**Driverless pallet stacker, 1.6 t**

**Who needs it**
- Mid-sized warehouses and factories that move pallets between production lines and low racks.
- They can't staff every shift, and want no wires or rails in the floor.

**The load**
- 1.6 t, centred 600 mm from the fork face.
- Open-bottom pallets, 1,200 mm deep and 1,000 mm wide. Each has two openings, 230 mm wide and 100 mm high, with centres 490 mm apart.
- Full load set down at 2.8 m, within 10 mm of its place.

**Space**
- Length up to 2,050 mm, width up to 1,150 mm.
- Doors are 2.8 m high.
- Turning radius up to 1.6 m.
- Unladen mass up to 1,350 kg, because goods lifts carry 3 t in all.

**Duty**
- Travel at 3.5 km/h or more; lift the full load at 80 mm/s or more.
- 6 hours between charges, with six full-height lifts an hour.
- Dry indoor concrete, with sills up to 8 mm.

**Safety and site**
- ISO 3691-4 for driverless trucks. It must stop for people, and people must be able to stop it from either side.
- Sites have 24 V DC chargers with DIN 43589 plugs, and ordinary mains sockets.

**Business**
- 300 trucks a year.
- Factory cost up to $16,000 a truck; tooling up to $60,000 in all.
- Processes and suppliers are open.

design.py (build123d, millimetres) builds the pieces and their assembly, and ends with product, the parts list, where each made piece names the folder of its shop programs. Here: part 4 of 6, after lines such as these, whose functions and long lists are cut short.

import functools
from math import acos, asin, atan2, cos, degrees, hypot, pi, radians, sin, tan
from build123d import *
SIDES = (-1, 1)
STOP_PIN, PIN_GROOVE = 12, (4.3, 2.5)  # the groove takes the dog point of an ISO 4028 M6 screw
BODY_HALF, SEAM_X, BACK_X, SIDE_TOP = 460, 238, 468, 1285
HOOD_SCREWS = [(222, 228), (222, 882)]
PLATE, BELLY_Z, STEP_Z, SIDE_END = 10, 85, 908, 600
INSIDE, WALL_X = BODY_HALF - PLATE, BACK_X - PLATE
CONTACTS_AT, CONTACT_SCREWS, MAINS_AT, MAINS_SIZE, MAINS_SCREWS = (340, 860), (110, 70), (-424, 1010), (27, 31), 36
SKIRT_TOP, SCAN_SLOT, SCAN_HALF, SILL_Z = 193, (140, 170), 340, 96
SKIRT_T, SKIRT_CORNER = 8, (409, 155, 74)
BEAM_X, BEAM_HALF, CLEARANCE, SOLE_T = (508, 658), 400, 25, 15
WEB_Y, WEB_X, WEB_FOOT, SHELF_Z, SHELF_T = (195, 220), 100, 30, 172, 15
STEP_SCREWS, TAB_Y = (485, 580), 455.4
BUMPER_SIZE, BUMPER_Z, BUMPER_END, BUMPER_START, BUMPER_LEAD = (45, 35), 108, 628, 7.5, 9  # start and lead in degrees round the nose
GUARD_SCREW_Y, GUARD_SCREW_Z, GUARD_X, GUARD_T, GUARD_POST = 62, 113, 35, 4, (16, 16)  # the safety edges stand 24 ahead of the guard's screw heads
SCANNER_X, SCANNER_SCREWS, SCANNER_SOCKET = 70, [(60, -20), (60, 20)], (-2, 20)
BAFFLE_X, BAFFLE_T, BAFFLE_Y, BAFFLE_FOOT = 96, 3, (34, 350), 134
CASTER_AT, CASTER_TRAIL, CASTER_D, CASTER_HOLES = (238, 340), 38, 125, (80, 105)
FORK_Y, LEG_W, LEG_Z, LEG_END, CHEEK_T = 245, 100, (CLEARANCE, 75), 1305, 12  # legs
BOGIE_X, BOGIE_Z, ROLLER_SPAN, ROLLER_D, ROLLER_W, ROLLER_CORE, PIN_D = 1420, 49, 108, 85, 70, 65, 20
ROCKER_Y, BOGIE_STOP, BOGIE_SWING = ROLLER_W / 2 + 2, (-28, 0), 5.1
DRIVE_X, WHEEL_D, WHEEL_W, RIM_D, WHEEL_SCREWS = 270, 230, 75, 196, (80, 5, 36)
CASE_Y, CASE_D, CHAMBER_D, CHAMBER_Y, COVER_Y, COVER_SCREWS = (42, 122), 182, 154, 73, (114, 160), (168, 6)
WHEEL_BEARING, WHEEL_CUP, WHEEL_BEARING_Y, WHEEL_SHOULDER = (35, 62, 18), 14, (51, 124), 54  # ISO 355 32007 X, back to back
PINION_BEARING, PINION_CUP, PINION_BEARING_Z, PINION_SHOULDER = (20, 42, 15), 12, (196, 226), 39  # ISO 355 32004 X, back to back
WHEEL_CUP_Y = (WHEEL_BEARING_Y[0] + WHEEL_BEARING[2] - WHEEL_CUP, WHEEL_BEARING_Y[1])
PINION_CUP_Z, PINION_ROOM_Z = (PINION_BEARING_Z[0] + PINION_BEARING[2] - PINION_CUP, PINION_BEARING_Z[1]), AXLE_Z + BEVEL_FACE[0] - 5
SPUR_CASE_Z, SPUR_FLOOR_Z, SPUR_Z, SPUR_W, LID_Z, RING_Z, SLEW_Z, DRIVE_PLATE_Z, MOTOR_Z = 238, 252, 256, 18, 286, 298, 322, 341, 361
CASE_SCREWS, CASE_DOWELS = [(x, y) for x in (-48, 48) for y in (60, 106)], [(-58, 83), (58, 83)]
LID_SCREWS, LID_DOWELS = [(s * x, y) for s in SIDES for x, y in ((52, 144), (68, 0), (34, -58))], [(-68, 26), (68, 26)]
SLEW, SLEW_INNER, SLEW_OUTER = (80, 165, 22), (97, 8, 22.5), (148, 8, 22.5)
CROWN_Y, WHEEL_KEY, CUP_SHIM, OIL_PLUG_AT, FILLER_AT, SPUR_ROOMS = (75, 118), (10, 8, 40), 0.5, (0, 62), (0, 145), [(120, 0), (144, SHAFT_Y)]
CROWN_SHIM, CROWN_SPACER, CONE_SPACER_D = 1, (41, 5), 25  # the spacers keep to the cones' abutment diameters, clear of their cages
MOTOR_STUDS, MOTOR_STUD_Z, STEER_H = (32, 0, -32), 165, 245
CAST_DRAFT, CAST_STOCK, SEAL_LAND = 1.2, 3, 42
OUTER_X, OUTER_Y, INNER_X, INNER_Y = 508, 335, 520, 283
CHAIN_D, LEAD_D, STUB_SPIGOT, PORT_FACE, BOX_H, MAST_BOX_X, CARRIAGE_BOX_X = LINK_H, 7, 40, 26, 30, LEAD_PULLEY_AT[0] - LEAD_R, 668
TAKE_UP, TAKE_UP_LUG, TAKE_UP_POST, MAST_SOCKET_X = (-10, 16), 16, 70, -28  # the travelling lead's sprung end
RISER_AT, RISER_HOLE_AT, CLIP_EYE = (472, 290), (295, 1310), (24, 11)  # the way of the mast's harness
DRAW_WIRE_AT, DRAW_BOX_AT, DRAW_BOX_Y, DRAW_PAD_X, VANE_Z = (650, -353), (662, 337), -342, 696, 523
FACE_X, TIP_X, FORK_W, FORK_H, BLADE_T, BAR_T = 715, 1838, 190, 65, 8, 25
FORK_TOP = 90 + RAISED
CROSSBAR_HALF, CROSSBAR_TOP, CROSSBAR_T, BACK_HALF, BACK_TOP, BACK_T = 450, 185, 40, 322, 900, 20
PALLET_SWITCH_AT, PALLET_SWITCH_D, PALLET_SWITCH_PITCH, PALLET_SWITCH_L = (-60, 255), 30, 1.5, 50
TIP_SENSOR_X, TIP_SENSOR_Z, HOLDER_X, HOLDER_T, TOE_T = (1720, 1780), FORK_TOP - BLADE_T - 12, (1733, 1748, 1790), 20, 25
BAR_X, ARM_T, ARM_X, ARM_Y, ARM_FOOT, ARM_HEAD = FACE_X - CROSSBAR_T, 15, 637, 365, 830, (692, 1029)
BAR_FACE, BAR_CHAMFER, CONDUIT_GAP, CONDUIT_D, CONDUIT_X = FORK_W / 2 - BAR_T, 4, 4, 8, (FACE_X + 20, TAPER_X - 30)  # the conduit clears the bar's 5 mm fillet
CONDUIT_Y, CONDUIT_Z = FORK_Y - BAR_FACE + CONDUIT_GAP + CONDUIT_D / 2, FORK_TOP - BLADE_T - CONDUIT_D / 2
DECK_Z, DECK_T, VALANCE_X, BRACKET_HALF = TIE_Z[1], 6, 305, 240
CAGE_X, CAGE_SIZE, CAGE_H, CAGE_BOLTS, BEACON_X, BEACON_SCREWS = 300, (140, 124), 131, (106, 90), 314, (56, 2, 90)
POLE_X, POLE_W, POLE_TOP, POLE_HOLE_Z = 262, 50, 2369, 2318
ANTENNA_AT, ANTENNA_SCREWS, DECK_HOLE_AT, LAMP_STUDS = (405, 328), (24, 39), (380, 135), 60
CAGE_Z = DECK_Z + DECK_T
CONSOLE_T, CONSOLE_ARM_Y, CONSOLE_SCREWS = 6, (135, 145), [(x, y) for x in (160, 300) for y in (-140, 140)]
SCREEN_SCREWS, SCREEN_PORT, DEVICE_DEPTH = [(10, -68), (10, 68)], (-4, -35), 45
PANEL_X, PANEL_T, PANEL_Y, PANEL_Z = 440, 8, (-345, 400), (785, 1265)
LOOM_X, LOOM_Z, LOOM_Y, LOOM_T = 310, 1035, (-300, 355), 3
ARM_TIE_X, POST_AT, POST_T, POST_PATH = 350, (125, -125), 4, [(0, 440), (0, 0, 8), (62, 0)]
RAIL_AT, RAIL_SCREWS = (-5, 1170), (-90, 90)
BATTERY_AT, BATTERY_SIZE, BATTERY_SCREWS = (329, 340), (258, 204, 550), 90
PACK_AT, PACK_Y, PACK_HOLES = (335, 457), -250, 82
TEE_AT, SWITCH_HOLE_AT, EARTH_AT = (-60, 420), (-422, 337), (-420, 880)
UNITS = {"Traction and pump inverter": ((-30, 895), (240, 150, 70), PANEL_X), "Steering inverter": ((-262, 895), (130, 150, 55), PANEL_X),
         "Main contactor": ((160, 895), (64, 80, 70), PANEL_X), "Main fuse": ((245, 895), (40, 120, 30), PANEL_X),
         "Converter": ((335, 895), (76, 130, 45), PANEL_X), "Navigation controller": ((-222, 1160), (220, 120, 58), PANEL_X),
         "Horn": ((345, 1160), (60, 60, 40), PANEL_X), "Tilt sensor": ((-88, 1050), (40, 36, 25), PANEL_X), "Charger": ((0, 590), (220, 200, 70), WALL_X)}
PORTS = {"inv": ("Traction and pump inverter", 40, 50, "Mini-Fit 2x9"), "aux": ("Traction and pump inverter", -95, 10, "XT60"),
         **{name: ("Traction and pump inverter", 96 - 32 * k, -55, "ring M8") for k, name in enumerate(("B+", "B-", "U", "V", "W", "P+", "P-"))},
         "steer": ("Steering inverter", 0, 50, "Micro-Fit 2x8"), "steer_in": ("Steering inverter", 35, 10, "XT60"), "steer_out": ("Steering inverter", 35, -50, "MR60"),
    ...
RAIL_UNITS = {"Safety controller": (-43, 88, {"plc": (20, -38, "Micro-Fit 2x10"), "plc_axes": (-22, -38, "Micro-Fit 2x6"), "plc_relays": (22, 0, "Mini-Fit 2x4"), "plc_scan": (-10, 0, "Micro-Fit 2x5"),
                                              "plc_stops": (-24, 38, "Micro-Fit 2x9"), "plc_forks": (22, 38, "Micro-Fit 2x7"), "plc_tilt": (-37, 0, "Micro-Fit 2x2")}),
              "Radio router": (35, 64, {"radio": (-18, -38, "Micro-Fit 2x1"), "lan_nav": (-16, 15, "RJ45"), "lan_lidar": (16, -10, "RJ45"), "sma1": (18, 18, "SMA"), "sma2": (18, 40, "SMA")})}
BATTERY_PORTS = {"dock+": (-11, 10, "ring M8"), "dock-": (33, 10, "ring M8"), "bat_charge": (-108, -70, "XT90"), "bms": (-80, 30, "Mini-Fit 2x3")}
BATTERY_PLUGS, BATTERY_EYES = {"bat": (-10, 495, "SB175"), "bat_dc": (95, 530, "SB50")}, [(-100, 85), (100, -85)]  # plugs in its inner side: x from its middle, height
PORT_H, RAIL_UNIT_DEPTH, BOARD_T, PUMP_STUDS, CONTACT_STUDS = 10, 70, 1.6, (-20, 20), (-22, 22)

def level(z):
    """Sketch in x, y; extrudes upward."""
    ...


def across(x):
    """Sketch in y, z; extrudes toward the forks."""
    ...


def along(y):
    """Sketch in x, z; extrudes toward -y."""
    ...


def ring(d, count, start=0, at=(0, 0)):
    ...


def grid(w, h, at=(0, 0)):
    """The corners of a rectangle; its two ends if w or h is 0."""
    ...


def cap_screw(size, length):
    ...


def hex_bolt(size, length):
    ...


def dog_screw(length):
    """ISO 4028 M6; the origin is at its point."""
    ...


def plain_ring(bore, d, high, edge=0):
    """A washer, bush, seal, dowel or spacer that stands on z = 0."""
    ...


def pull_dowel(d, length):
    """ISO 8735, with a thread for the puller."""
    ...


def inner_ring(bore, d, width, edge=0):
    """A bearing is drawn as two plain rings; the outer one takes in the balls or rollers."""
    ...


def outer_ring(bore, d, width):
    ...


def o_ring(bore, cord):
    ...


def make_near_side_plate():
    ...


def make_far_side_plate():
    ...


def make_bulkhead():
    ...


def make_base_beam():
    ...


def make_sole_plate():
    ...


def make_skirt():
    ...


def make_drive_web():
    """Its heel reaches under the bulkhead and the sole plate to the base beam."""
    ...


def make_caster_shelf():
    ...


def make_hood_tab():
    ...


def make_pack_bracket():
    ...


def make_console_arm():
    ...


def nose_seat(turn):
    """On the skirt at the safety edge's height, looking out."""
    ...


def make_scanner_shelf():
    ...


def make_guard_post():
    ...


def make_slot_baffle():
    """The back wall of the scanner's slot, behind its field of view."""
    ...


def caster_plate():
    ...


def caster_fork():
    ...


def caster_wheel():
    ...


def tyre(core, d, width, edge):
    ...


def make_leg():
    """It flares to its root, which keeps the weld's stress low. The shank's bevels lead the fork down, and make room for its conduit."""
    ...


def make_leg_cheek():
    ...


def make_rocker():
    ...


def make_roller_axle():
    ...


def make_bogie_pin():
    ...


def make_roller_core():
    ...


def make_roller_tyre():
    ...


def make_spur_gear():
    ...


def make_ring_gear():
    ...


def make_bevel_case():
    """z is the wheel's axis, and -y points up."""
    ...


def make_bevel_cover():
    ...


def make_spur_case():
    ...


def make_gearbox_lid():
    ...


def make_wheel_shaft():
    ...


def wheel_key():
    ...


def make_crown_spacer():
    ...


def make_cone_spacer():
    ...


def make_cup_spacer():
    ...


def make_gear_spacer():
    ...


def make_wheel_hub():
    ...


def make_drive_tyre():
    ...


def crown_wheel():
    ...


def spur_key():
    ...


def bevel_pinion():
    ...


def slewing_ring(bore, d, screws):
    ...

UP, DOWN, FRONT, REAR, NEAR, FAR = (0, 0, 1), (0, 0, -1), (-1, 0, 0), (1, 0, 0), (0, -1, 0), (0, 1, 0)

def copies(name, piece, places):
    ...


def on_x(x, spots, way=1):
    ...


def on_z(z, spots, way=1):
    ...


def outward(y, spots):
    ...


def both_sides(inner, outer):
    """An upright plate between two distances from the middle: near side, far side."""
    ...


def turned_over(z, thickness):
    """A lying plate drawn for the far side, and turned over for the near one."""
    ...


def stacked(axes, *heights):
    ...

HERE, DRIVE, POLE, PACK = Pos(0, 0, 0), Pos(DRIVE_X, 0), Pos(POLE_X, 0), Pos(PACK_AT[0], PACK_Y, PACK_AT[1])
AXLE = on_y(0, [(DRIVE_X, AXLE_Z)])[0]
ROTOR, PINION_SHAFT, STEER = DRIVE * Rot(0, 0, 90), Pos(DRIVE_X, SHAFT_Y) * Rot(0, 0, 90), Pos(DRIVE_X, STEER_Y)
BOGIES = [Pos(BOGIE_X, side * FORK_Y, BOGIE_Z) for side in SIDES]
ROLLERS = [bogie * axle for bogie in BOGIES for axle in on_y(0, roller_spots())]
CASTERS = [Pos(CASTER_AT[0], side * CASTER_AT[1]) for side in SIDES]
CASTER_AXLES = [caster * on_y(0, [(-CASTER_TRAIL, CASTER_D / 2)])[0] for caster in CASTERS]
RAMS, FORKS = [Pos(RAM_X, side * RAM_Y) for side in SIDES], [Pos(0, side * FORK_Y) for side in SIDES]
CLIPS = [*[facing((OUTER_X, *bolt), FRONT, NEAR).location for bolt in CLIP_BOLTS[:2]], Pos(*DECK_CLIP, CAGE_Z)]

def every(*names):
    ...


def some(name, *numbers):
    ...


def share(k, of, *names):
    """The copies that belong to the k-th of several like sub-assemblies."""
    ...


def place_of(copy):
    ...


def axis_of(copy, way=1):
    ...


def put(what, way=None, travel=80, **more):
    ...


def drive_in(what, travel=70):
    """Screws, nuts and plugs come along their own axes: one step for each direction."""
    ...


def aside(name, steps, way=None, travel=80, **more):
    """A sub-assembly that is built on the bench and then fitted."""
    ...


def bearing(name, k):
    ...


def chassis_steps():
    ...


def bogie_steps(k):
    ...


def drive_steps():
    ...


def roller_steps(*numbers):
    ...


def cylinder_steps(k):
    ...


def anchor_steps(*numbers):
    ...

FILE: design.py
def mast_steps():
    outer = [put("Waist tie"), put(every("Near outer rail", "Far outer rail"), REAR), put("Mast foot", DOWN), put("Anchor shelf", FRONT), put("Upper tie", FRONT, 120), put("Cylinder saddle", REAR), *anchor_steps(1, 2)]
    # the head is welded, and its hangers are bored in line, before it meets the rails
    head = [put("Head plate-1"), put("Pulley hanger", DOWN), put("Head spacer", UP), put("Head web", UP), put("Head plate-2", UP), put("Head band", FRONT, 200)]
    inner = [put("Lower tie"), put("Near inner rail", NEAR), put("Far inner rail", FAR), *drive_in(share(1, 2, "Roller stub")), *aside("mast head", head, FRONT, 200), *roller_steps(1, 2, 3, 4)]
    flap = [put("Flap shaft"), put("Pallet flap", REAR), *drive_in("Flap boss")]
    # the conduit is tacked on last, beside the inboard bar's finished fillet
    forks = [step for k in (1, 2) for step in aside(f"fork {k}", [put(f"Fork blade-{k}"), *[put(share(k, 2, name), DOWN) for name in ("Fork bar", "Fork nose", "Fork toe", "Fork conduit")]], REAR)]
    tips = [step for k in (1, 2) for step in aside(f"tip sensor {k}", [put(f"Sensor holder-{k}"), put(f"Fork tip sensor-{k}", FRONT)], DOWN)]
    carriage = [put("Crossbar"), put("Carriage plate", UP), put("Carriage cheek", FRONT), put("Anchor bar", FRONT, 160), *drive_in(share(2, 2, "Roller stub")), *forks, put("Arm bracket", UP), put("Buffer arm", UP), put("Flap lug", UP),
                put(every("Switch vane", "Encoder pad"), NEAR), put("Switch cam", UP), put("Height encoder", NEAR), *drive_in("Height encoder screw"),
                *roller_steps(5, 6, 7, 8), *anchor_steps(3, 4), *tips, *drive_in("Tip screw"), *drive_in("Pallet sensor"), put("Carriage junction box", UP),
                *drive_in("Junction box screw"), put("Flap spring", REAR), *aside("flap", flap, REAR), put("Flap shim", UP), *drive_in("Flap pivot screw"), *drive_in("Flap stop washer"), *drive_in("Flap stop screw, thread lock"),
                *drive_in("Load buffer"), *drive_in("Buffer bolt")]
    feet = [put(copy, path=[[0, 0, 40], [0, -y / 5, 0], [300, 0, 0]]) if abs(y) < OUTER_Y else put(copy, UP) for copy in every("Mast foot washer", "Mast foot bolt") for y in [place_of(copy).position.Y]]
    guides = [put(f"Mast guide-{k}", path=[[0, -30 * side, 0], [300, 0, 0]]) for k, side in enumerate(SIDES, 1)]
    stops = [put(f"Carriage stop-{k}", path=[[0, -20 * side, 0], [0, 0, 900], [300, 0, 0]]) for k, side in enumerate(SIDES, 1)]
    pulleys = []
    for k in (1, 2):
        out, back = axis_of(f"Chain pulley-{k}"), axis_of(f"Chain pulley-{k}", -1)
        pulleys += [*aside(f"pulley {k}", [put(f"Chain pulley-{k}"), put(bearing("Pulley bearing", 2 * k - 1), back), put(bearing("Pulley bearing", 2 * k), out)], REAR, 200),
                    put(share(k, 2, "Pulley shim"), REAR, 150), put(f"Pulley pin-{k}", path=[[0, 76 * out[1], 0], [58, 0, 0], [0, 8 * back[1], 0], [150, 0, 0]]), put(f"Pulley pin circlip-{k}", REAR)]
    return [*aside("outer mast", outer, UP, 1300), *feet, *drive_in("Waist washer"), *drive_in("Waist bolt"), *drive_in("Waist dowel"), *drive_in("Draw-wire end"),
            *lamp_bracket_steps(), *cylinder_steps(1), *cylinder_steps(2), *drive_in("Cylinder set screw", 25), put("Cylinder strap-1", NEAR), put("Cylinder strap-2", FAR), *drive_in("Strap washer"), *drive_in("Strap bolt"), put("Mast switch", NEAR), *drive_in("Mast switch screw"),
            *aside("inner mast", inner, UP, 2100), *drive_in("Rod bolt", 120), *guides, *drive_in("Mast guide bolt", 40), put("Cylinder cable tie", in_place="tied"),
            *aside("carriage", carriage, UP, 2200), *stops, *drive_in("Carriage stop bolt"), *pulleys, *drive_in("Pulley pin set screw"),
            put("Mast junction box", REAR, 200), put("Take-up spring", UP), *drive_in("Take-up post", 90), put("Lead pulley washer", NEAR, 30), put("Lead pulley", REAR, 150), *drive_in("Lead pulley screw")]


def lamp_bracket_steps():
    lamps = [put(share(k, 3, "Lamp stirrup", "Blue lamp", "Blue lamp lens"), axis_of(f"Blue lamp-{k}")) for k in (1, 2, 3)]
    bracket = [put("Lamp deck"), put("Bracket back", DOWN), put("Lamp cheek", DOWN, 120), put("Valance", DOWN, 120), *lamps, *drive_in("Lamp nut", 30), put("Deck grommet", UP), put("Antenna", UP), *drive_in("Antenna screw")]
    return [*aside("lamp bracket", bracket, FRONT), *drive_in("Bracket bolt", 40)]


def lidar_steps():
    cage = [put("Cage floor"), put("Cage front", UP), put("Cage side", UP, 140), put("Cage roof", UP)]
    bolts = [put(bolt, path=[[0, 0, 15], [CAGE_X - place_of(bolt).position.X, 0, 0], [0, -450, 0]]) for bolt in every("Cage bolt")]
    beacon = [put(every("Beacon", "Beacon lens"), path=[[0, 0, 8], [CAGE_X - BEACON_X, 0, 0], [0, -450, 0]]), *drive_in("Beacon screw", 140)]
    head = [put("Levelling plate"), put(every("Lidar base", "Lidar housing", "Lidar window", "Lidar cap"), UP), *drive_in("Lidar screw"), *drive_in("Levelling screw"),
            *drive_in(share(1, 3, "Levelling nut")), *drive_in(share(2, 3, "Levelling nut"))]
    pole = [put("Pole flange"), put("Lidar pole", UP), put("Pole cap", UP), put("Pole grommet", REAR)]
    return [*aside("cage", cage, UP), *bolts, *beacon, *aside("pole", pole, UP), *drive_in("Pole bolt"), *aside("lidar", head, UP), *drive_in(share(3, 3, "Levelling nut"))]


def electrics_steps():
    panel = [put("Control panel"), put([f"{name}-1" for name in UNITS if name != "Charger"], FRONT), *drive_in("Unit screw", 100),
             *aside("rail", [put("DIN rail"), put("Safety controller", NEAR, 120), put("Radio router", FAR, 120)], FRONT), *drive_in("Rail screw", 100),
             *drive_in("Board standoff"), put("Distribution board", FRONT), *drive_in("Board screw"), put("Loom bar", FRONT), *drive_in("Loom bar screw")]
    deck = axis_of("Console-1")
    pod = [put("Screen pod"), put(every("Screen", "Screen glass"), axis_of("Screen-1")), *drive_in("Screen screw")]
    stops = [put(share(k, 3, "Emergency stop button", "Emergency stop mushroom"), way) for k, way in enumerate((NEAR, FAR, deck), 1)]
    console = [put("Console"), *aside("screen", pod, deck), *drive_in("Pod screw"), stops[2], put(every("Reset button", "Reset button cap"), deck), put("Key switch", deck), *drive_in(some("Device nut", 5, 6, 7))]
    return [*stops[:2], *[put(share(k, 2, "Side lamp", "Side lamp lens"), way) for k, way in ((1, NEAR), (2, FAR))], *drive_in(some("Device nut", 1, 2, 3, 4)),
            put("Charging inlet", FAR), *drive_in("Inlet screw"), *drive_in("Earth stud"), put("Battery", path=[[0, 0, 10], [-500, 0, 0]]), *drive_in("Battery washer", 600), *drive_in("Battery screw", 600), put(every("Charging contact block", "Charging contact"), FAR), *drive_in("Contact screw"),
            put("Panel spacer", FRONT), *aside("control panel", panel, FRONT, 400), *drive_in("Panel washer", 120), *drive_in("Panel screw", 120), *aside("console", console, deck), *drive_in("Console screw")]


def order():
    """Screws into metal get medium thread locker, and the gear cases' faces flange sealant.

    Shims and the pinion's two spacers are drawn at their nominal size, and chosen at assembly: they set the side rollers' play, the bevel
    gears' backlash and the tapered bearings' preload. Each mast roller's size is chosen for 0.2 to 0.6 of play at its channel's tightest place.
    The chains are pinned after the pulleys are in, and set by the anchor nuts;
    the steps fit their end links with the anchors, and push on tyres that are cured on their cores."""
    pack = [put("Power pack manifold"), put("Oil tank", DOWN), *drive_in("Tank screw"), put("Pump motor", UP), *drive_in("Pump motor tie bolt", 200)]
    hood = [put("Hood"), put(every("Badge", "Lower trim"), FRONT), put("Trim strip", FRONT)]
    edges = [(k, tuple(nose_seat(side * BUMPER_LEAD).z_dir)) for k, side in enumerate(SIDES, 1)]
    return [*chassis_steps(), *bogie_steps(1), *bogie_steps(2), *drive_in("Bogie pin set screw"), *drive_in("Bogie stop pin"), *drive_in("Caster bolt", 200),
            *aside("power pack", pack, path=[[0, -32, 0], [-500, 0, 0]]), *drive_in("Power pack bolt"),
            put("Bulkhead tee", REAR), *drive_in("Tee nut"), put("Charger", FRONT, 450), *drive_in("Charger screw", 400), put(every("Bulkhead grommet", "Riser grommet"), REAR),
            *aside("drive unit", drive_steps(), path=[[0, 0, 5], [-65, 0, 0], [0, 0, 205], [-535, 0, 0]]), *drive_in("Drive plate bolt"),
            *mast_steps(), put("Step cover-1", NEAR, 150), put("Step cover-2", FAR, 150), *drive_in("Step screw"), put("Mains inlet", path=[[35, 0, 0], [0, -150, 0]]), *drive_in("Mains inlet screw", 20),
            *drive_in("Cable clip", 25), *drive_in("Clip bolt", 25), *electrics_steps(), put("Cable post", UP, 30), *drive_in("Cable post screw"), *lidar_steps(),
            put(every("Obstacle scanner", "Obstacle scanner window"), FRONT), *drive_in("Scanner screw"), put("Scanner guard", FRONT), *drive_in("Guard screw"),
            *[put(f"Safety edge rail-{k}", way, 200) for k, way in edges], *drive_in("Bumper screw"), *[put(f"Safety edge-{k}", way, 200) for k, way in edges],
            *aside("hood", hood, path=[[-1, 0, 12], [0, 0, 70], [-600, 0, 0]]), *drive_in("Hood sleeve"), *drive_in("Hood screw")]


# ---------------------------------------------------------------- wiring
# Rails: battery 24 V, through its plug, the 200 A fuse and the main contactor, to the traction and pump inverter (traction 75 A, pump 160 A while
#   it lifts), and from its 30 A outlet to the steering inverter (20 A). The battery's two auxiliary outlets pass the two poles of the key switch.
#   The 5 A one feeds the logic of both inverters (3 A with brake and valve), so they test themselves before the contactor closes and stay awake when
#   it opens. The 10 A one feeds the isolated 24 V converter (6 A); this gives 5.4 A to the distribution board, which fuses each consumer.
# The safety controller draws 1.6 A with the contactor's coil, the scanner, the encoders and all its sensors, behind a 3.5 A fuse; its outputs limit their own current.
# CAN: the inverters and the BMS lie on battery minus. The navigation and safety controllers have isolated ports, which end the bus with 120 ohms,
#   and a third core in each cable gives them its reference.
# The truck only creeps while it lifts, which keeps the battery's current under 200 A.
# The traction inverter drives the brake and the lowering valve, each through a relay contact of the safety controller: a stop drops both.
# Three two-channel stop buttons, both safety edges, the reset button and the scanner go to the safety controller, which holds the contactor
#   and both STO inputs, and reads the contactor's mirror contact.
# Each motor's encoder has one channel to its inverter and one to the safety controller, which picks the scanner's field by speed and steering.
#   While the field is cut back it allows 0.15 m/s, from which the truck stops within the travel of its safety edges.
# The mast switch is on while the carriage's cam faces it, up to 280 mm of fork height. It, the height encoder and the fork sensors go to the
#   safety controller, which allows 0.3 m/s with raised forks or forks first, and passes their readings on by CAN.
# The tilt sensor has two channels to the safety controller. Past its limit, this cuts the traction and pump inverter's STO
#   as soon as the mast switch goes off, and opens the brake's relay contact, which sets the brake. The lowering valve's contact stays closed,
#   so that the truck stands still and raised forks can only be lowered.
# Mains reaches only the fused inlet and the charger; its earth goes to the charger and to a stud on the chassis. The BMS keeps the dock contacts
#   and the DC socket dead until it charges. The charger's inhibit contact and the DC socket's pilot keep a plugged-in truck from driving.
# The navigation controller reads the lidar, and switches lamps, beacon and horn through the board.

def end(on, by, at, out, **more):
    return {"on": on, "by": by, "at": [round(v, 2) for v in at], "out": [round(v, 4) for v in out], **more}


def end_on(copy, by, at, out=UP, row=REAR):
    """An end given in the coordinates of its piece."""
    frame = Plane(place_of(copy))
    return end(copy, by, frame.from_local_coords(at), frame.from_local_coords(out) - frame.origin, row=[round(v, 4) for v in frame.from_local_coords(row) - frame.origin])


def port(name, lug=DOWN):
    """A socket or stud of the battery or of a unit under the hood; lug is the way a ring terminal points."""
    if name in BATTERY_PLUGS:
        x, z, kind = BATTERY_PLUGS[name]
        return end("Battery-1", kind, (BATTERY_AT[0] + x, BATTERY_AT[1] - BATTERY_SIZE[1] / 2 - PORT_H, SHELF_Z + SHELF_T + z), NEAR, row=REAR)
    if name in BATTERY_PORTS:
        x, y, kind = BATTERY_PORTS[name]
        unit, at, out = "Battery", (BATTERY_AT[0] + x, BATTERY_AT[1] + y, SHELF_Z + SHELF_T + BATTERY_SIZE[2] + PORT_H), UP
    elif name in PORTS:
        unit, y, z, kind = PORTS[name]
        middle, size, face = UNITS[unit]
        at, out = (face - size[2] - PORT_H, middle[0] + y, middle[1] + z), FRONT
    else:
        unit, middle, (y, z, kind) = next((unit, middle, ports[name]) for unit, (middle, _, ports) in RAIL_UNITS.items() if name in ports)
        at, out = (PANEL_X - RAIL_UNIT_DEPTH - PORT_H, middle + y, RAIL_AT[1] + z), FRONT
    return end(f"{unit}-1", kind, at, lug, row=out) if kind.startswith("ring") else end(f"{unit}-1", kind, at, out, row=FAR)


def ports(*names):
    return {name: port(name) for name in names}


def on_board(*refs):
    return {ref: {"board": "Distribution board-1", "ref": ref} for ref in refs}


def device(copy):
    return {**end_on(copy, "screw", (0, 0, -DEVICE_DEPTH), DOWN), "pitch": 4}


def run(*stations, **more):
    """Ends, holds and points in turn, with the free length of each stretch put in."""
    names, via = [s for s in stations if isinstance(s, str)], []
    for station in stations:
        via.append(station if station in names else list(station))
        if station in names[:-1]:
            onward = names[names.index(station) + 1]
            via.append(FREE_LENGTHS.get(f"{station} {onward}") or FREE_LENGTHS.get(f"{onward} {station}", 0))
    return {"via": via, **more}


def wires(a, b, size, amps, *cores):
    """Single wires between two ends; a core is "net pin pin colour"."""
    return [[net, f"{a}.{p}", f"{b}.{q}", f"{size} {colour}", amps] for net, p, q, colour in map(str.split, cores)]


def cable(a, b, amps, *cores, size=0.25, **more):
    return {"kind": f"{len(cores)}x{size} screened cable", "from": a, "to": b, "cores": [[*core.split(), amps] for core in cores], **more}


def link(name, a, b, *points, **content):
    """A harness of one run."""
    first, last = (name.lower().replace(" ", "_") + tail for tail in ("_a", "_b"))
    return {"name": name, "after": WIRED_AFTER, "ends": {first: a, last: b}, "holds": {}, "runs": [run(first, *points, last)], **{key: make(first, last) for key, make in content.items()}}


def power_lead(name, a, b, size, colour, amps, *points):
    return link(name, a, b, *points, wires=lambda p, q: wires(p, q, f"{size} mm2 silicone", amps, f"{name.upper().replace(' ', '_')} 1 1 {colour}"))


def hose(name, a, b, *points, after):
    return link(name, a, b, *points, cables=lambda p, q: [{"kind": "black wire-braid hydraulic hose 13x6", "d": 13, "from": p, "to": q}]) | {"after": after}


def power_harnesses():
    phases = [end("Traction motor stator-1", "ring M8", (DRIVE_X - 90 - PORT_H, y, MOTOR_Z + MOTOR_STUD_Z), UP, row=FRONT) for y in MOTOR_STUDS]
    pump = [end_on("Pump motor-1", "ring M8", (x, PORT_H - 8, 157), UP, FAR) for x in PUMP_STUDS]
    dock = [end("Charging contact block-1", "ring M8", (CONTACTS_AT[0] + x, INSIDE - PORT_H, CONTACTS_AT[1]), DOWN, row=NEAR) for x in CONTACT_STUDS]
    return [
        # the battery's plugs have their largest contacts: 280 A on 50 mm2, 120 A on 16 mm2
        {"name": "Battery lead", "after": WIRED_AFTER, "ends": {"bat": port("bat") | {"amps": 280}, "fuse": port("f_in"), "minus": port("B-")}, "holds": {},
         "runs": [run("bat", (345, 95, 735), (395, 185, 758), "fuse"), run("bat", "minus")],
         "wires": [*wires("bat", "fuse", "50 mm2 silicone", 200, "BATTERY_PLUS 1 1 red"), *wires("bat", "minus", "50 mm2 silicone", 200, "BATTERY_MINUS 2 1 black")]},
        {"name": "DC charging lead", "after": WIRED_AFTER, "ends": {"dc_socket": end_on("Charging inlet-1", "lead", (10, 0, -36), DOWN), "bat_dc": port("bat_dc") | {"amps": 120}},
         "holds": {f"d{k}": {"by": "glue", "on": "Bulkhead-1", "at": [WALL_X - 8, y, z], "along": way} for k, (y, z, way) in enumerate(((-380, 880, DOWN), (-270, 745, FAR), (40, 745, FAR)), 1)},
         "runs": [run("dc_socket", "d1", "d2", "d3", "bat_dc")], "wires": wires("dc_socket", "bat_dc", "16 mm2 silicone", 60, "FAST+ 1 1 red", "FAST- 2 2 black")},
        power_lead("Fused plus", port("f_out", UP), port("k_in", UP), 50, "red", 200, (380, 210, 985)),
        power_lead("Switched plus", port("k_out"), port("B+"), 50, "red", 200, (360, 105, 790)),
        *[power_lead(f"Phase {name}", port(name), stud, 35, "orange", 75, (250, stud["at"][1] - 15, 715)) for name, stud in zip("UVW", phases)],
        power_lead("Pump plus", port("P+"), pump[0], 35, "red", 160), power_lead("Pump minus", port("P-"), pump[1], 35, "black", 160),
        power_lead("Dock plus", dock[0], port("dock+", FAR), 35, "red", 80), power_lead("Dock minus", dock[1], port("dock-", FAR), 35, "black", 80),
        link("Steering supply", port("aux"), port("steer_in"), wires=lambda p, q: wires(p, q, "AWG12 silicone", 20, "STEER+ 1 1 red", "STEER- 2 2 black")),
        link("Steering phases", port("steer_out"), end_on("Steering gearmotor-1", "MR60", (14, 0, STEER_H + PORT_H), UP, FAR),
             wires=lambda p, q: wires(p, q, "AWG12 silicone", 18, "SU 1 1 brown", "SV 2 2 black", "SW 3 3 grey")),
        link("Charger output", port("charge"), port("bat_charge"), (250, 140, 720), (221, 225, 825), wires=lambda p, q: wires(p, q, "6 mm2 flex", 30, "CHARGE+ 1 1 red", "CHARGE- 2 2 black")),
        {"name": "Charger input", "after": WIRED_AFTER, "ends": {"inlet": end_on("Mains inlet-1", "lead", (0, 0, -26), DOWN), **ports("mains"), "earth": end("Earth stud-1", "ring M5", (WALL_X - PORT_H, *EARTH_AT), UP, row=FRONT)},
         "holds": {"m1": {"by": "glue", "on": "Near side plate-1", "at": [395, 4.2 - INSIDE, 860], "along": DOWN}}, "runs": [run("inlet", "m1", (350, -300, 720), (315, -130, 672), "mains"), run("inlet", "earth")],
         "wires": wires("inlet", "earth", "1.5 mm2", 6, "PE 3 1 green-yellow"),
         "cables": [{"kind": "3x1 rubber mains cable", "d": 8, "from": "inlet", "to": "mains", "cores": [["L", "1", "1", "brown", 6], ["N", "2", "2", "blue", 6], ["PE", "3", "3", "green-yellow", 6]]}]},
        hose("Pressure hose", end_on("Power pack manifold-1", "fitting", (0, 20, 0), FAR), end_on("Bulkhead tee-1", "fitting", (0, 0, -30), DOWN), after="Drive plate bolt-4"),
        *[hose(f"Cylinder hose {k}", end_on("Bulkhead tee-1", "fitting", (30 * side, 0, 20), (side, 0, 0), UP) | {"after": "Cylinder strap-2"},
               end_on(f"Hose-burst valve-{k}", "fitting", (30, 0, 18), REAR, UP), (488, side * 310, TEE_AT[1]), after=f"Hose-burst valve-{k}") for k, side in enumerate(SIDES, 1)],
    ]

def control_harness():
    stops = [f"stop{k}" for k in (1, 2, 3)]
    ends = {**ports("bms", "dc_out", "inv", "steer", "coil", "nav_io", "plc", "plc_stops", "plc_scan", "plc_relays", "radio", "horn", "inhibit"), "plc_axes": port("plc_axes") | {"keyed": "yellow housing"}, "dc_in": port("dc_in") | {"keyed": "black housing"}, **on_board("J1", "J2", "J3", "J4"),
            **{name: device(copy) for name, copy in zip([*stops, "amber1", "amber2", "key", "reset"], every("Emergency stop button", "Side lamp", "Key switch", "Reset button"))},
            "brake": end_on("Traction brake-1", "lead", (0, -64, 38), NEAR), "encoder": end_on("Traction encoder-1", "lead", (0, -28, 20), NEAR),
            "angle": end_on("Steering gearmotor-1", "Micro-Fit 2x4", (-16, 0, STEER_H + PORT_H), UP, FAR), "valve": end_on("Power pack manifold-1", "lead", (-100, -90, 16)),
            "scanner": end_on("Obstacle scanner-1", "M12 12", (SCANNER_SOCKET[0], -36, SCANNER_SOCKET[1]), NEAR), "switch": end_on("Mast switch-1", "M8 4", (0, -13, 22), NEAR),
            "pilot": end_on("Charging inlet-1", "lead", (-28, 0, -36), DOWN),
            **{f"edge{k}": end(f"Safety edge-{k}", "M8 4", seat.offset(-SKIRT_T - 4).origin, -seat.z_dir) for k, side in enumerate(SIDES, 1) for seat in [nose_seat(side * BUMPER_LEAD)]}}
    holds = {f"t{k}": {"tie": "Loom bar-1", "at": [LOOM_X - LOOM_T - d / 2, y, LOOM_Z], "along": FAR}
             for k, (y, d) in enumerate(((-275, 17), (-175, 24), (-85, 28), (10, 20), (110, 12), (215, 11), (315, 11)), 1)}
    holds |= {f"p{k}": {"tie": "Cable post-1", "at": [POST_AT[0] - d / 2, POST_AT[1], z], "along": UP} for k, (z, d) in enumerate(((770, 18), (580, 10), (420, 10)), 1)}
    holds["floor"] = {"by": "glue", "on": "Near side plate-1", "at": [380, 4 - INSIDE, 560], "along": UP}  # adhesive tie bases
    holds["flank"] = {"by": "glue", "on": "Near side plate-1", "at": [590, 4 - INSIDE, 600], "along": UP}
    holds["cross"] = {"by": "glue", "on": "Drive plate-1", "at": [WEB_X + 6, 90, MOTOR_Z + 2.5], "along": FAR}
    branches = {"t1": ["stop1", "amber1", "pilot", "steer"], "t2": ["nav_io", "key", "reset", "stop3"], "t3": ["plc_axes", "plc_scan", "plc_stops"], "t4": ["inv", "radio", "plc", "plc_relays"], "t5": ["coil", "J2"],
                "t6": ["J3", "J4", "dc_out"], "t7": ["J1", "dc_in", "horn", "stop2", "amber2", "bms"], "p1": ["brake", "encoder", "angle", "inhibit"]}
    detours = {"horn": [(290, 345, 1075)], "stop2": [(288, 360, 1075)], "amber2": [(290, 365, 1075)], "encoder": [(108, -95, 700)], "brake": [(108, -98, 700)], "angle": [(108, -158, 705)],
               "dc_in": [(298, 345, 1005)], "plc_axes": [(288, -55, 1075)], "inhibit": [(106, -100, 715), (140, -70, 720)]}
    runs = [run(*[f"t{k}" for k in range(1, 8)]), *[run(hold, *detours.get(name, ()), name, **({"cover": "braid"} if name.startswith(("stop", "plc", "key", "bms")) else {})) for hold, names in branches.items() for name in names], run("t2", (114, -128, 835), "p1", cover="spiral"),
            run("p1", "p2", "p3", (86, -135, 350), (110, -145, 175), (106, -140, 126), (78, -122, 118), "scanner"), run("p3", (86, -160, 350), (112, -178, 175), "edge1"), run("p3", (110, -70, 372), "cross", (88, 150, 355), (88, 175, 290), (112, 178, 175), "edge2"),
            run("t1", (240, -345, 800), "valve"),
            run("t1", (330, -400, 900), (372, -430, 700), "floor", (BACK_X - 5, *SWITCH_HOLE_AT), (540, -435, 380), "flank", "switch")]
    single = [*wires("bms", "key", "AWG16", 6, "AUX+ 1 1 red"), *wires("key", "dc_in", "AWG16", 6, "KEY+ 2 1 orange"), *wires("bms", "dc_in", "AWG16", 6, "AUX- 2 2 black"),
              *wires("bms", "key", "0.75 mm2", 3, "LOGIC+ 6 3 red"), *wires("key", "inv", "0.75 mm2", 2.6, "WAKE+ 4 1 orange"), *wires("key", "steer", "0.75 mm2", 0.4, "WAKE+ 4 13 orange"),
              *wires("dc_out", "J1", "AWG16", 5.4, "VIN 1 1 red", "GND 2 2 black"), *wires("J2", "nav_io", "0.5 mm2", 1.3, "NAV 1 1 red", "GND 2 2 black"),
              *wires("J2", "nav_io", "0.25 mm2", 0.01, "BLUE_ON 3 3 blue", "BEACON_ON 4 4 yellow", "SIDE_ON 5 5 green", "HORN_ON 6 6 violet"),
              *wires("J3", "plc", "0.5 mm2", 1.6, "PLC 1 1 red", "GND 3 2 black"), *wires("J3", "radio", "0.5 mm2", 0.4, "RADIO 2 1 red", "GND 4 2 black"),
              *wires("J4", "amber1", "0.5 mm2", 0.05, "SIDE 1 1 red", "SIDE_LOW 5 2 green"), *wires("J4", "amber2", "0.5 mm2", 0.05, "SIDE 2 1 red", "SIDE_LOW 6 2 green"),
              *wires("J4", "horn", "0.5 mm2", 0.2, "HORN 3 1 red", "HORN_LOW 7 2 violet"), *wires("plc", "coil", "0.5 mm2", 0.5, "COIL+ 5 1 brown", "COIL- 6 2 blue"),
              *wires("plc", "inv", "0.25 mm2", 0.02, "STO1 7 6 yellow", "STO1_RETURN 9 15 grey"), *wires("plc", "steer", "0.25 mm2", 0.02, "STO2 8 5 yellow", "STO2_RETURN 10 10 grey"),
              *wires("inv", "plc_relays", "0.75 mm2", 1.3, "BRAKE_FEED 7 1 brown", "LOWER_FEED 9 3 brown"), *wires("plc_relays", "brake", "0.75 mm2", 1.3, "BRAKE+ 2 1 brown"),
              *wires("plc_relays", "valve", "0.75 mm2", 1, "LOWER+ 4 1 brown"), *wires("inv", "brake", "0.75 mm2", 1.3, "BRAKE- 8 2 blue"), *wires("inv", "valve", "0.75 mm2", 1, "LOWER- 10 2 blue"),
              *wires("plc", "coil", "0.5 mm2", 0.01, "MIRROR 11 3 white", "MIRROR_BACK 12 4 grey"), *wires("plc", "inhibit", "0.25 mm2", 0.01, "INHIBIT 13 1 violet", "INHIBIT_BACK 14 2 white"),
              *wires("plc", "pilot", "0.25 mm2", 0.01, "PILOT 15 1 green", "PILOT_BACK 16 2 white"),
              *wires("plc_stops", "reset", "0.25 mm2", 0.01, "RESET 13 1 blue", "RESET_BACK 14 2 white")]
    for k, stop in enumerate(stops):
        single += wires("plc_stops", stop, "0.25 mm2", 0.01, *[f"STOP{k + 1}_{contact} {4 * k + n} {n} yellow" for n, contact in enumerate((11, 12, 21, 22), 1)])
    screened = [cable("plc_axes", "switch", 0.03, "LOW+ 9 1 brown", "LOW1 10 2 white", "LOW- 11 3 blue", "LOW2 12 4 black", size=0.14),
                cable("plc_axes", "encoder", 0.1, "SPEED+ 1 5 brown", "SPEED- 2 6 blue", "SPEEDA 3 7 white", "SPEEDB 4 8 black", size=0.14),
                cable("plc_axes", "angle", 0.1, "COURSE+ 5 5 brown", "COURSE- 6 6 blue", "COURSEA 7 7 white", "COURSEB 8 8 black", size=0.14),
                *[cable("plc_stops", f"edge{k}", 0.01, f"EDGE{k} {13 + 2 * k} 1 brown", f"EDGE{k}_BACK {14 + 2 * k} 2 white", size=0.14) for k in (1, 2)],
                cable("nav_io", "steer", 0.05, "CANH 7 1 white", "CANL 8 2 brown", "CAN_GND 11 11 green"), cable("steer", "inv", 0.05, "CANH 3 2 white", "CANL 4 3 brown", "CAN_GND 12 16 green"),
                cable("inv", "plc", 0.05, "CANH 4 3 white", "CANL 5 4 brown", "CAN_GND 17 17 green"), cable("nav_io", "bms", 0.05, "BMSH 9 3 white", "BMSL 10 4 brown", "BMS_GND 12 5 green"),
                cable("inv", "encoder", 0.1, "ENC+ 11 1 brown", "ENC- 12 2 blue", "ENCA 13 3 white", "ENCB 14 4 black"),
                cable("steer", "angle", 0.1, "ANGLE+ 6 1 brown", "ANGLE- 7 2 blue", "ANGLEA 8 3 white", "ANGLEB 9 4 black"),
                cable("plc_scan", "scanner", 0.2, "SCAN+ 1 1 brown", "OSSD1 2 2 white", "SCAN- 3 3 blue", "OSSD2 4 4 black",
                      "FIELD_A1 5 5 green", "FIELD_A2 6 6 yellow", "FIELD_B1 7 7 grey", "FIELD_B2 8 8 pink", "WARN 9 9 red", size=0.14)]
    return {"name": "Control", "after": WIRED_AFTER, "ends": ends, "holds": holds, "runs": runs, "wires": single, "cables": screened}


def mast_harness():
    lamps = [f"blue{k}" for k in (1, 2, 3)]
    ends = {**ports("plc_forks", "lan_lidar", "sma1", "sma2"), **on_board("J5"), "box": end_on("Mast junction box-1", "M12 12", (MAST_SOCKET_X, 0, BOX_H)), "beacon": end_on("Beacon-1", "M8 4", (20, 0, 0), DOWN),
            **{name: end_on(f"Lamp stirrup-{k}", "M8 4", (side * LAMP_STUDS / 2, 0, -18), DOWN) for k, (name, side) in enumerate(zip(lamps, (-1, 1, -1)), 1)},
            **{name: {**end_on("Lidar base-1", "M12 4", (56, y, 14), REAR, FAR), "fitted_in_place": True, "keyed": "A and D coding"} for name, y in (("lidar_power", 12), ("lidar_data", -12))},
            **{f"aerial{k}": end_on(f"Antenna-{k}", "lead", (2, -10 * side, 22), (0, -side, 0)) for k, side in enumerate(SIDES, 1)}}
    holds = {f"c{k}": {"by": f"Cable clip-{k}", "at": list((clip * Pos(CLIP_EYE[0], 0, CLIP_EYE[1])).position), "along": list(Plane(clip).y_dir)} for k, clip in enumerate(CLIPS, 1)}
    holds |= {"arm": {"tie": "Console arm-2", "at": [ARM_TIE_X, 140, SIDE_TOP - 7], "along": REAR}, "under": {"at": [*DECK_HOLE_AT, DECK_Z - 30], "along": UP},
              "pole": {"at": [POLE_X + 50, 0, POLE_HOLE_Z + 4], "along": REAR}, "deck": {"by": "glue", "on": "Lamp deck-1", "at": [405, -120, CAGE_Z + 2], "along": FAR}}
    runs = [*[run(name, "arm") for name in ("plc_forks", "lan_lidar", "sma1", "sma2", "J5")], run("arm", (400, 215, 1300), (BACK_X - 5, *RISER_HOLE_AT), "c1", "c2", (476, 292, 1820), (440, 285, 1925), "c3", cover="braid"),
            run("c3", "under", cover="braid"), *[run("under", name, cover="braid") for name in (*lamps, "beacon")], run("c3", (450, 90, 1945), "box"), run("c3", "aerial2"), run("c3", (426, 70, 1910), (426, -60, 1910), "deck", "aerial1"),
            run("c3", (400, 40, 1975), (350, 0, 2028), (285, 0, 2030), (250, 0, 2080), (250, 0, 2270), "pole"), run("pole", "lidar_power"), run("pole", "lidar_data")]
    single = [*wires("J5", "beacon", "0.25 mm2", 0.2, "BEACON 4 1 red", "BEACON_LOW 9 3 yellow"), *[w for k, name in enumerate(lamps, 1) for w in wires("J5", name, "0.25 mm2", 0.4, f"BLUE {k} 1 red", f"BLUE_LOW {k + 5} 3 blue")]]
    signals = zip(("FORK+", "FORK-", "TIP1", "TIP1_NOT", "TIP2", "TIP2_NOT", "PALLET", "HEIGHTA", "HEIGHTB"), ("white", "brown", "green", "yellow", "grey", "pink", "blue", "red", "black"))
    return {"name": "Mast", "after": WIRED_AFTER, "ends": ends, "holds": holds, "runs": runs, "wires": single,
            "cables": [cable("J5", "lidar_power", 0.4, "LIDAR 5 1 brown", "GND 10 3 blue"), cable("plc_forks", "box", 0.2, *[f"{net} {k} {k} {colour}" for k, (net, colour) in enumerate(signals, 1)], size=0.14),
                       {"kind": "Cat6 Ethernet cable, green", "d": 5.5, "from": "lan_lidar", "to": "lidar_data"}, *[{"kind": "RG316 coax", "d": 2.5, "from": f"sma{k}", "to": f"aerial{k}"} for k in (1, 2)]]}


def carriage_harnesses():
    def sensor_lead(name, sensor, socket_at, holds, way, *signals):
        ends = {name: sensor, f"{name}_plug": {**end_on("Carriage junction box-1", "M8 4", (*socket_at, 20), FAR if socket_at[1] > 0 else NEAR), "fitted_in_place": True, "keyed": "numbered sleeves"}}
        cores = [[*core.split(), 0.05] for core in ("FORK+ 1 1 brown", "FORK- 3 3 blue", *signals)]
        return {"name": f"{name.capitalize()} lead", "after": "Carriage junction box-1", "ends": ends, "holds": holds, "runs": [run(name, *way, f"{name}_plug")],
                "cables": [{"kind": f"{len(cores)}x0.14 sensor cable", "d": 3.5, "from": name, "to": f"{name}_plug", "cores": cores}]}

    tips = [sensor_lead(f"tip{k}", end_on(f"Fork tip sensor-{k}", "M8 4", (0, 0, HOLDER_X[0] - TIP_SENSOR_X[0])), (0, 21 * side),
                        {f"root{k}": {"by": "glue", "on": "Crossbar-1", "at": [BAR_X - 2, side * CONDUIT_Y, 140], "along": UP},  # sealant closes both mouths of the conduit
                         **{f"{name}{k}": {"by": "glue", "on": f"Fork blade-{k}", "at": [x, side * CONDUIT_Y, CONDUIT_Z], "along": FRONT} for name, x in (("toe", CONDUIT_X[1] + 6), ("heel", CONDUIT_X[0] - 6))}},
                        [f"toe{k}", f"heel{k}", (BAR_X + 8, side * CONDUIT_Y, CONDUIT_Z - 4), (BAR_X - 7, side * CONDUIT_Y, FORK_TOP), f"root{k}", (668, side * CONDUIT_Y, 215)], f"TIP{k} 4 4 black", f"TIP{k}_NOT 2 2 white") for k, side in enumerate(SIDES, 1)]
    return [*tips, sensor_lead("pallet", end_on("Pallet sensor-1", "lead", (0, 0, PALLET_SWITCH_L + 1 - BACK_T)), (-18, -21), {}, [], "PALLET 2 4 black"),
            sensor_lead("height", end_on("Height encoder-1", "lead", (14, 0, 0), DOWN), (-36, -21),
                        {f"back{k}": {"by": "glue", "on": "Carriage plate-1", "at": [FACE_X - BACK_T - 2, y, DRAW_BOX_AT[1]], "along": FAR} for k, y in ((1, -280), (2, -110))},
                        ["back1", "back2"], "HEIGHTA 2 2 white", "HEIGHTB 4 4 black")]


def harnesses():
    return [*power_harnesses(), control_harness(), mast_harness(), *carriage_harnesses(),
            link("Network", port("nav_lan"), port("lan_nav"), cables=lambda p, q: [{"kind": "Cat6 patch cable", "d": 5, "from": p, "to": q}]),
            link("Tilt", end_on("Tilt sensor-1", "lead", (0, 8, 25)), port("plc_tilt") | {"keyed": "green housing"},
                 cables=lambda p, q: [cable(p, q, 0.05, "TILT+ 1 1 brown", "TILT1 2 2 white", "TILT- 3 3 blue", "TILT2 4 4 black", size=0.14)]),
            link("Screen", port("nav_screen"), end_on("Screen-1", "Micro-Fit 2x2", (*SCREEN_PORT, -PORT_H), DOWN),
                 cables=lambda p, q: [cable(p, q, 0.25, "SCREEN+ 1 1 brown", "SCREEN- 2 2 blue", "RS485A 3 3 white", "RS485B 4 4 black")])]


WIRED_AFTER = "Safety edge-2"
FREE_LENGTHS = {
    "fused_plus_a fused_plus_b": 144, "switched_plus_a switched_plus_b": 160, "phase_u_a phase_u_b": 375, "phase_v_a phase_v_b": 375, "phase_w_a phase_w_b": 375,
    "pump_plus_a pump_plus_b": 275, "pump_minus_a pump_minus_b": 250, "dock_plus_a dock_plus_b": 140, "dock_minus_a dock_minus_b": 140, "charger_output_a charger_output_b": 380,
    "pressure_hose_a pressure_hose_b": 232, "bms t7": 330, "t7 t6": 101, "t7 J1": 185, "t7 dc_in": 160, "t7 horn": 185, "t7 stop2": 265, "t7 amber2": 305, "t6 t5": 106, "t6 J3": 180,
    "t6 J4": 180, "t6 dc_out": 200, "t5 t4": 101, "t5 coil": 160, "t5 J2": 185, "t4 t3": 96, "t4 inv": 160, "t4 radio": 135, "t3 t2": 91, "t2 t1": 101, "t2 nav_io": 180, "t2 key": 320,
    "t2 reset": 320, "t2 stop3": 325, "t2 p1": 395, "p1 brake": 315, "p1 encoder": 300, "p1 angle": 280, "p1 p2": 192, "p2 p3": 161, "t1 stop1": 275, "t1 amber1": 305, "t1 steer": 165,
    "t1 valve": 625, "t1 floor": 550, "c1 c2": 316, "c2 c3": 310, "c3 under": 160, "c3 aerial2": 160, "c3 deck": 355, "c3 pole": 715, "pole lidar_power": 165, "pole lidar_data": 150,
    "deck aerial1": 210, "under blue1": 145, "under blue2": 380, "under blue3": 115, "under beacon": 170, "height back1": 65, "back1 back2": 171, "back2 height_plug": 195,
    "network_a network_b": 210, "tilt_a tilt_b": 200, "screen_a screen_b": 340, "toe1 heel1": 867, "toe2 heel2": 867, "steering_supply_a steering_supply_b": 135, "steering_phases_a steering_phases_b": 285,
    "floor flank": 595, "flank switch": 165, "arm lan_lidar": 195, "arm sma1": 165, "arm sma2": 145, "arm J5": 170, "arm c1": 348, "heel1 root1": 111, "root1 tip1_plug": 300,
    "heel2 root2": 111, "root2 tip2_plug": 170, "bat fuse": 345, "bat minus": 235, "d3 bat_dc": 170, "inlet m1": 185, "inlet earth": 140, "m1 mains": 495,
    "cylinder_hose_1_a cylinder_hose_1_b": 510, "cylinder_hose_2_a cylinder_hose_2_b": 635, "t4 plc": 275, "t4 plc_relays": 185, "t3 plc_axes": 155, "t3 plc_scan": 230, "t3 plc_stops": 225,
    "p1 inhibit": 360, "t1 pilot": 225, "plc_forks arm": 240, "c3 box": 220, "tip1 toe1": 120, "tip2 toe2": 120, "pallet pallet_plug": 90, "p3 scanner": 405, "p3 edge1": 360,
    "dc_socket d1": 345, "d1 d2": 200, "d2 d3": 320, "p3 cross": 250, "cross edge2": 345}


if __name__ == "__main__":
    assembly = Compound(children=[
        *copies("Base beam", make_base_beam(), [along(BEAM_HALF).location * Pos(sum(BEAM_X) / 2, (BELLY_Z + CLEARANCE) / 2)]),  # Base beam
        *copies("Sole plate", make_sole_plate(), [level(BELLY_Z)]),  # Sole plate
        *copies("Bulkhead", make_bulkhead(), [across(WALL_X)]),  # Bulkhead
        *copies("Near side plate", make_near_side_plate(), [along(-INSIDE)]),  # Near side plate
        *copies("Far side plate", make_far_side_plate(), [along(BODY_HALF)]),  # Far side plate
        *copies("Drive web", make_drive_web(), both_sides(*WEB_Y)),  # Drive web
        *copies("Caster shelf", make_caster_shelf(), turned_over(SHELF_Z, SHELF_T)),  # Caster shelf
        *copies("Skirt", make_skirt(), [HERE]),  # Skirt
        *copies("Hood tab", make_hood_tab(), [Pos(SEAM_X, 0, z) * side.location for side in both_sides(TAB_Y - 6, TAB_Y) for _, z in HOOD_SCREWS]),  # Hood tab
        *copies("Pack bracket", make_pack_bracket(), [along(PACK_Y + PLATE)]),  # Pack bracket
        *copies("Console arm", make_console_arm(), [Pos(0, side * sum(CONSOLE_ARM_Y) / 2) for side in SIDES]),  # Console arm
        *copies("Scanner shelf", make_scanner_shelf(), [level(SILL_Z)]),  # Scanner shelf
        *copies("Slot baffle", make_slot_baffle(), on_x(BAFFLE_X, grid(sum(BAFFLE_Y), 0, (0, (SHELF_Z + BAFFLE_FOOT) / 2)))),  # Slot baffle
        *copies("Guard post", make_guard_post(), on_x(GUARD_X + GUARD_T, grid(2 * GUARD_SCREW_Y, 0, (0, GUARD_SCREW_Z)), -1)),  # Guard post
        *copies("Leg", make_leg(), stacked(FORKS, LEG_Z[0])),  # Leg
        *copies("Leg cheek", make_leg_cheek(), [bogie * side.location for bogie in BOGIES for side in both_sides(LEG_W / 2, LEG_W / 2 + CHEEK_T)]),  # Leg cheek
        *copies("Rocker", make_rocker(), [bogie * side.location for bogie in BOGIES for side in both_sides(ROCKER_Y, ROCKER_Y + CHEEK_T)]),  # Rocker
        *copies("Rocker bush", plain_ring(20.02, 23, CHEEK_T), [bogie * side.location for bogie in BOGIES for side in both_sides(ROCKER_Y, ROCKER_Y + CHEEK_T)]),  # Rocker bush
        *copies("Bogie pin", make_bogie_pin(), [bogie * along(LEG_W / 2 + CHEEK_T).location for bogie in BOGIES]),  # Bogie pin
        *copies("Bogie pin set screw", dog_screw(20), [bogie * seat for bogie in BOGIES for seat in on_x(PIN_D / 2 - PIN_GROOVE[1], grid(LEG_W + CHEEK_T, 0))]),  # Bogie pin set screw
        *copies("Bogie stop pin", pull_dowel(STOP_PIN, 24), [bogie * seat for bogie in BOGIES for seat in outward(LEG_W / 2 - CHEEK_T, [BOGIE_STOP])]),  # Bogie stop pin
        *copies("Roller axle", make_roller_axle(), [roller * Pos(0, 0, -ROCKER_Y - CHEEK_T) for roller in ROLLERS]),  # Roller axle
        *copies("Axle set screw", dog_screw(12), [bogie * seat for bogie in BOGIES for end in SIDES for seat in on_x(end * (ROLLER_SPAN / 2 + PIN_D / 2 - PIN_GROOVE[1]), grid(2 * ROCKER_Y + CHEEK_T, 0, (0, ROLLER_D / 2 - BOGIE_Z)), end)]),  # Axle set screw
        *copies("Roller core", make_roller_core(), ROLLERS),  # Roller core
        *copies("Roller tyre", make_roller_tyre(), ROLLERS),  # Roller tyre
        *copies("Roller bearing inner ring", inner_ring(20, 47, 14), stacked(ROLLERS, -ROLLER_W / 2, ROLLER_W / 2 - 14)),  # Roller bearing inner ring
        *copies("Roller bearing outer ring", outer_ring(20, 47, 14), stacked(ROLLERS, -ROLLER_W / 2, ROLLER_W / 2 - 14)),  # Roller bearing outer ring
        *copies("Roller shim", plain_ring(20.1, 28, 2), stacked(ROLLERS, -ROCKER_Y, ROLLER_W / 2)),  # Roller shim
        *copies("Caster plate", caster_plate(), CASTERS),  # Caster plate
        *copies("Caster fork", caster_fork(), CASTERS),  # Caster fork
        *copies("Caster wheel", caster_wheel(), CASTER_AXLES),  # Caster wheel
        *copies("Caster tyre", tyre(98, CASTER_D, 50, 4), CASTER_AXLES),  # Caster tyre
        *copies("Caster bolt", cap_screw(10, 20), [caster * seat for caster in CASTERS for seat in on_z(SHELF_Z - 8, grid(*CASTER_HOLES), -1)]),  # Caster bolt
        *copies("Bevel case", make_bevel_case(), [AXLE]),  # Bevel case
        *copies("Bevel cover", make_bevel_cover(), [AXLE]),  # Bevel cover
        *copies("Cover seal", o_ring(CHAMBER_D - 3.2, 2), stacked([AXLE], COVER_Y[0] + 3.9)),  # Cover seal
        *copies("Cover screw", cap_screw(6, 20), [AXLE * seat for seat in on_z(CASE_Y[1] + 10, ring(*COVER_SCREWS))]),  # Cover screw
        *copies("Oil plug", hex_bolt(10, 10), [AXLE * Pos(*OIL_PLUG_AT, CASE_Y[1] + 10)]),  # Oil plug
        *copies("Wheel shaft", make_wheel_shaft(), [AXLE]),  # Wheel shaft
        *copies("Wheel shaft seal", plain_ring(SEAL_LAND, WHEEL_BEARING[1], 7), stacked([AXLE], CASE_Y[0])),  # Wheel shaft seal
        *copies("Wheel bearing inner ring", inner_ring(*WHEEL_BEARING, 1.2), stacked([AXLE], *WHEEL_BEARING_Y)),  # Wheel bearing inner ring
        *copies("Wheel bearing outer ring", outer_ring(*WHEEL_BEARING[:2], WHEEL_CUP), stacked([AXLE], *WHEEL_CUP_Y)),  # Wheel bearing outer ring
        *copies("Crown shim", plain_ring(35.1, 45, CROWN_SHIM), stacked([AXLE], CROWN_Y[0] - CROWN_SHIM, CROWN_Y[1])),  # Crown shim
        *copies("Crown spacer", make_crown_spacer(), stacked([AXLE], WHEEL_BEARING_Y[0] + WHEEL_BEARING[2], CROWN_Y[1] + CROWN_SHIM)),  # Crown spacer
        *copies("Cover cap", plain_ring(0, WHEEL_BEARING[1], 7, 0.5), stacked([AXLE], COVER_Y[1] - 7)),  # Cover cap
        *copies("Wheel key", wheel_key(), [AXLE]),  # Wheel key
        *copies("Crown wheel", crown_wheel(), [AXLE]),  # Crown wheel
        *copies("Bevel pinion", bevel_pinion(), [PINION_SHAFT]),  # Bevel pinion
        *copies("Wheel shaft washer", plain_ring(10.5, 42, 4), stacked([AXLE], WHEEL_BEARING_Y[1] + WHEEL_BEARING[2])),  # Wheel shaft washer
        *copies("Wheel shaft bolt, thread lock", hex_bolt(10, 25), stacked([AXLE], WHEEL_BEARING_Y[1] + WHEEL_BEARING[2] + 4)),  # Wheel shaft bolt, thread lock
        *copies("Wheel hub", make_wheel_hub(), [AXLE]),  # Wheel hub
        *copies("Drive tyre", make_drive_tyre(), [AXLE]),  # Drive tyre
        *copies("Wheel screw", cap_screw(10, 30), [AXLE * seat for seat in on_z(-8, ring(*WHEEL_SCREWS), -1)]),  # Wheel screw
        *copies("Pinion bearing inner ring", inner_ring(*PINION_BEARING), stacked([PINION_SHAFT], *PINION_BEARING_Z)),  # Pinion bearing inner ring
        *copies("Pinion bearing outer ring", outer_ring(*PINION_BEARING[:2], PINION_CUP), stacked([PINION_SHAFT], *PINION_CUP_Z)),  # Pinion bearing outer ring
        *copies("Cup spacer", make_cup_spacer(), stacked([PINION_SHAFT], PINION_BEARING_Z[0] + PINION_BEARING[2])),  # Cup spacer
        *copies("Cone spacer", make_cone_spacer(), stacked([PINION_SHAFT], PINION_BEARING_Z[0] + PINION_BEARING[2])),  # Cone spacer
        *copies("Pinion shim", plain_ring(PINION_SHOULDER, 41.8, CUP_SHIM), stacked([PINION_SHAFT], PINION_CUP_Z[0] - CUP_SHIM)),  # Pinion shim
        *copies("Gear spacer", make_gear_spacer(), stacked([PINION_SHAFT], PINION_BEARING_Z[1] + PINION_BEARING[2])),  # Gear spacer
        *copies("Spur gear key", spur_key(), [PINION_SHAFT]),  # Spur gear key
        *copies("Spur gear", make_spur_gear(), stacked([PINION_SHAFT], SPUR_Z)),  # Spur gear
        *copies("Spur gear washer", plain_ring(8.4, 28, 3), stacked([PINION_SHAFT], SPUR_Z + SPUR_W)),  # Spur gear washer
        *copies("Spur gear bolt, thread lock", hex_bolt(8, 20), stacked([PINION_SHAFT], SPUR_Z + SPUR_W + 3)),  # Spur gear bolt, thread lock
        *copies("Spur case", make_spur_case(), stacked([DRIVE], SPUR_CASE_Z)),  # Spur case
        *copies("Case dowel", plain_ring(0, 6, 20, 0.5), [DRIVE * seat for seat in on_z(SPUR_CASE_Z - 10, CASE_DOWELS) + on_z(LID_Z - 10, LID_DOWELS)]),  # Case dowel
        *copies("Case screw", cap_screw(8, 20), [DRIVE * seat for seat in on_z(SPUR_FLOOR_Z - 8, CASE_SCREWS)]),  # Case screw
        *copies("Gearbox lid", make_gearbox_lid(), stacked([DRIVE], LID_Z)),  # Gearbox lid
        *copies("Filler plug", hex_bolt(10, 10), [DRIVE * Pos(*FILLER_AT, RING_Z)]),  # Filler plug
        *copies("Lid screw", cap_screw(6, 60), [DRIVE * seat for seat in on_z(SPUR_CASE_Z - 1.6, LID_SCREWS, -1)]),  # Lid screw
        *copies("Lid washer", plain_ring(6.4, 12, 1.6), [DRIVE * seat for seat in on_z(SPUR_CASE_Z, LID_SCREWS, -1)]),  # Lid washer
        *copies("Ring gear", make_ring_gear(), stacked([DRIVE], RING_Z)),  # Ring gear
        *copies("Slewing bearing inner ring", slewing_ring(SLEW[0], 120, SLEW_INNER), stacked([DRIVE], SLEW_Z)),  # Slewing bearing inner ring
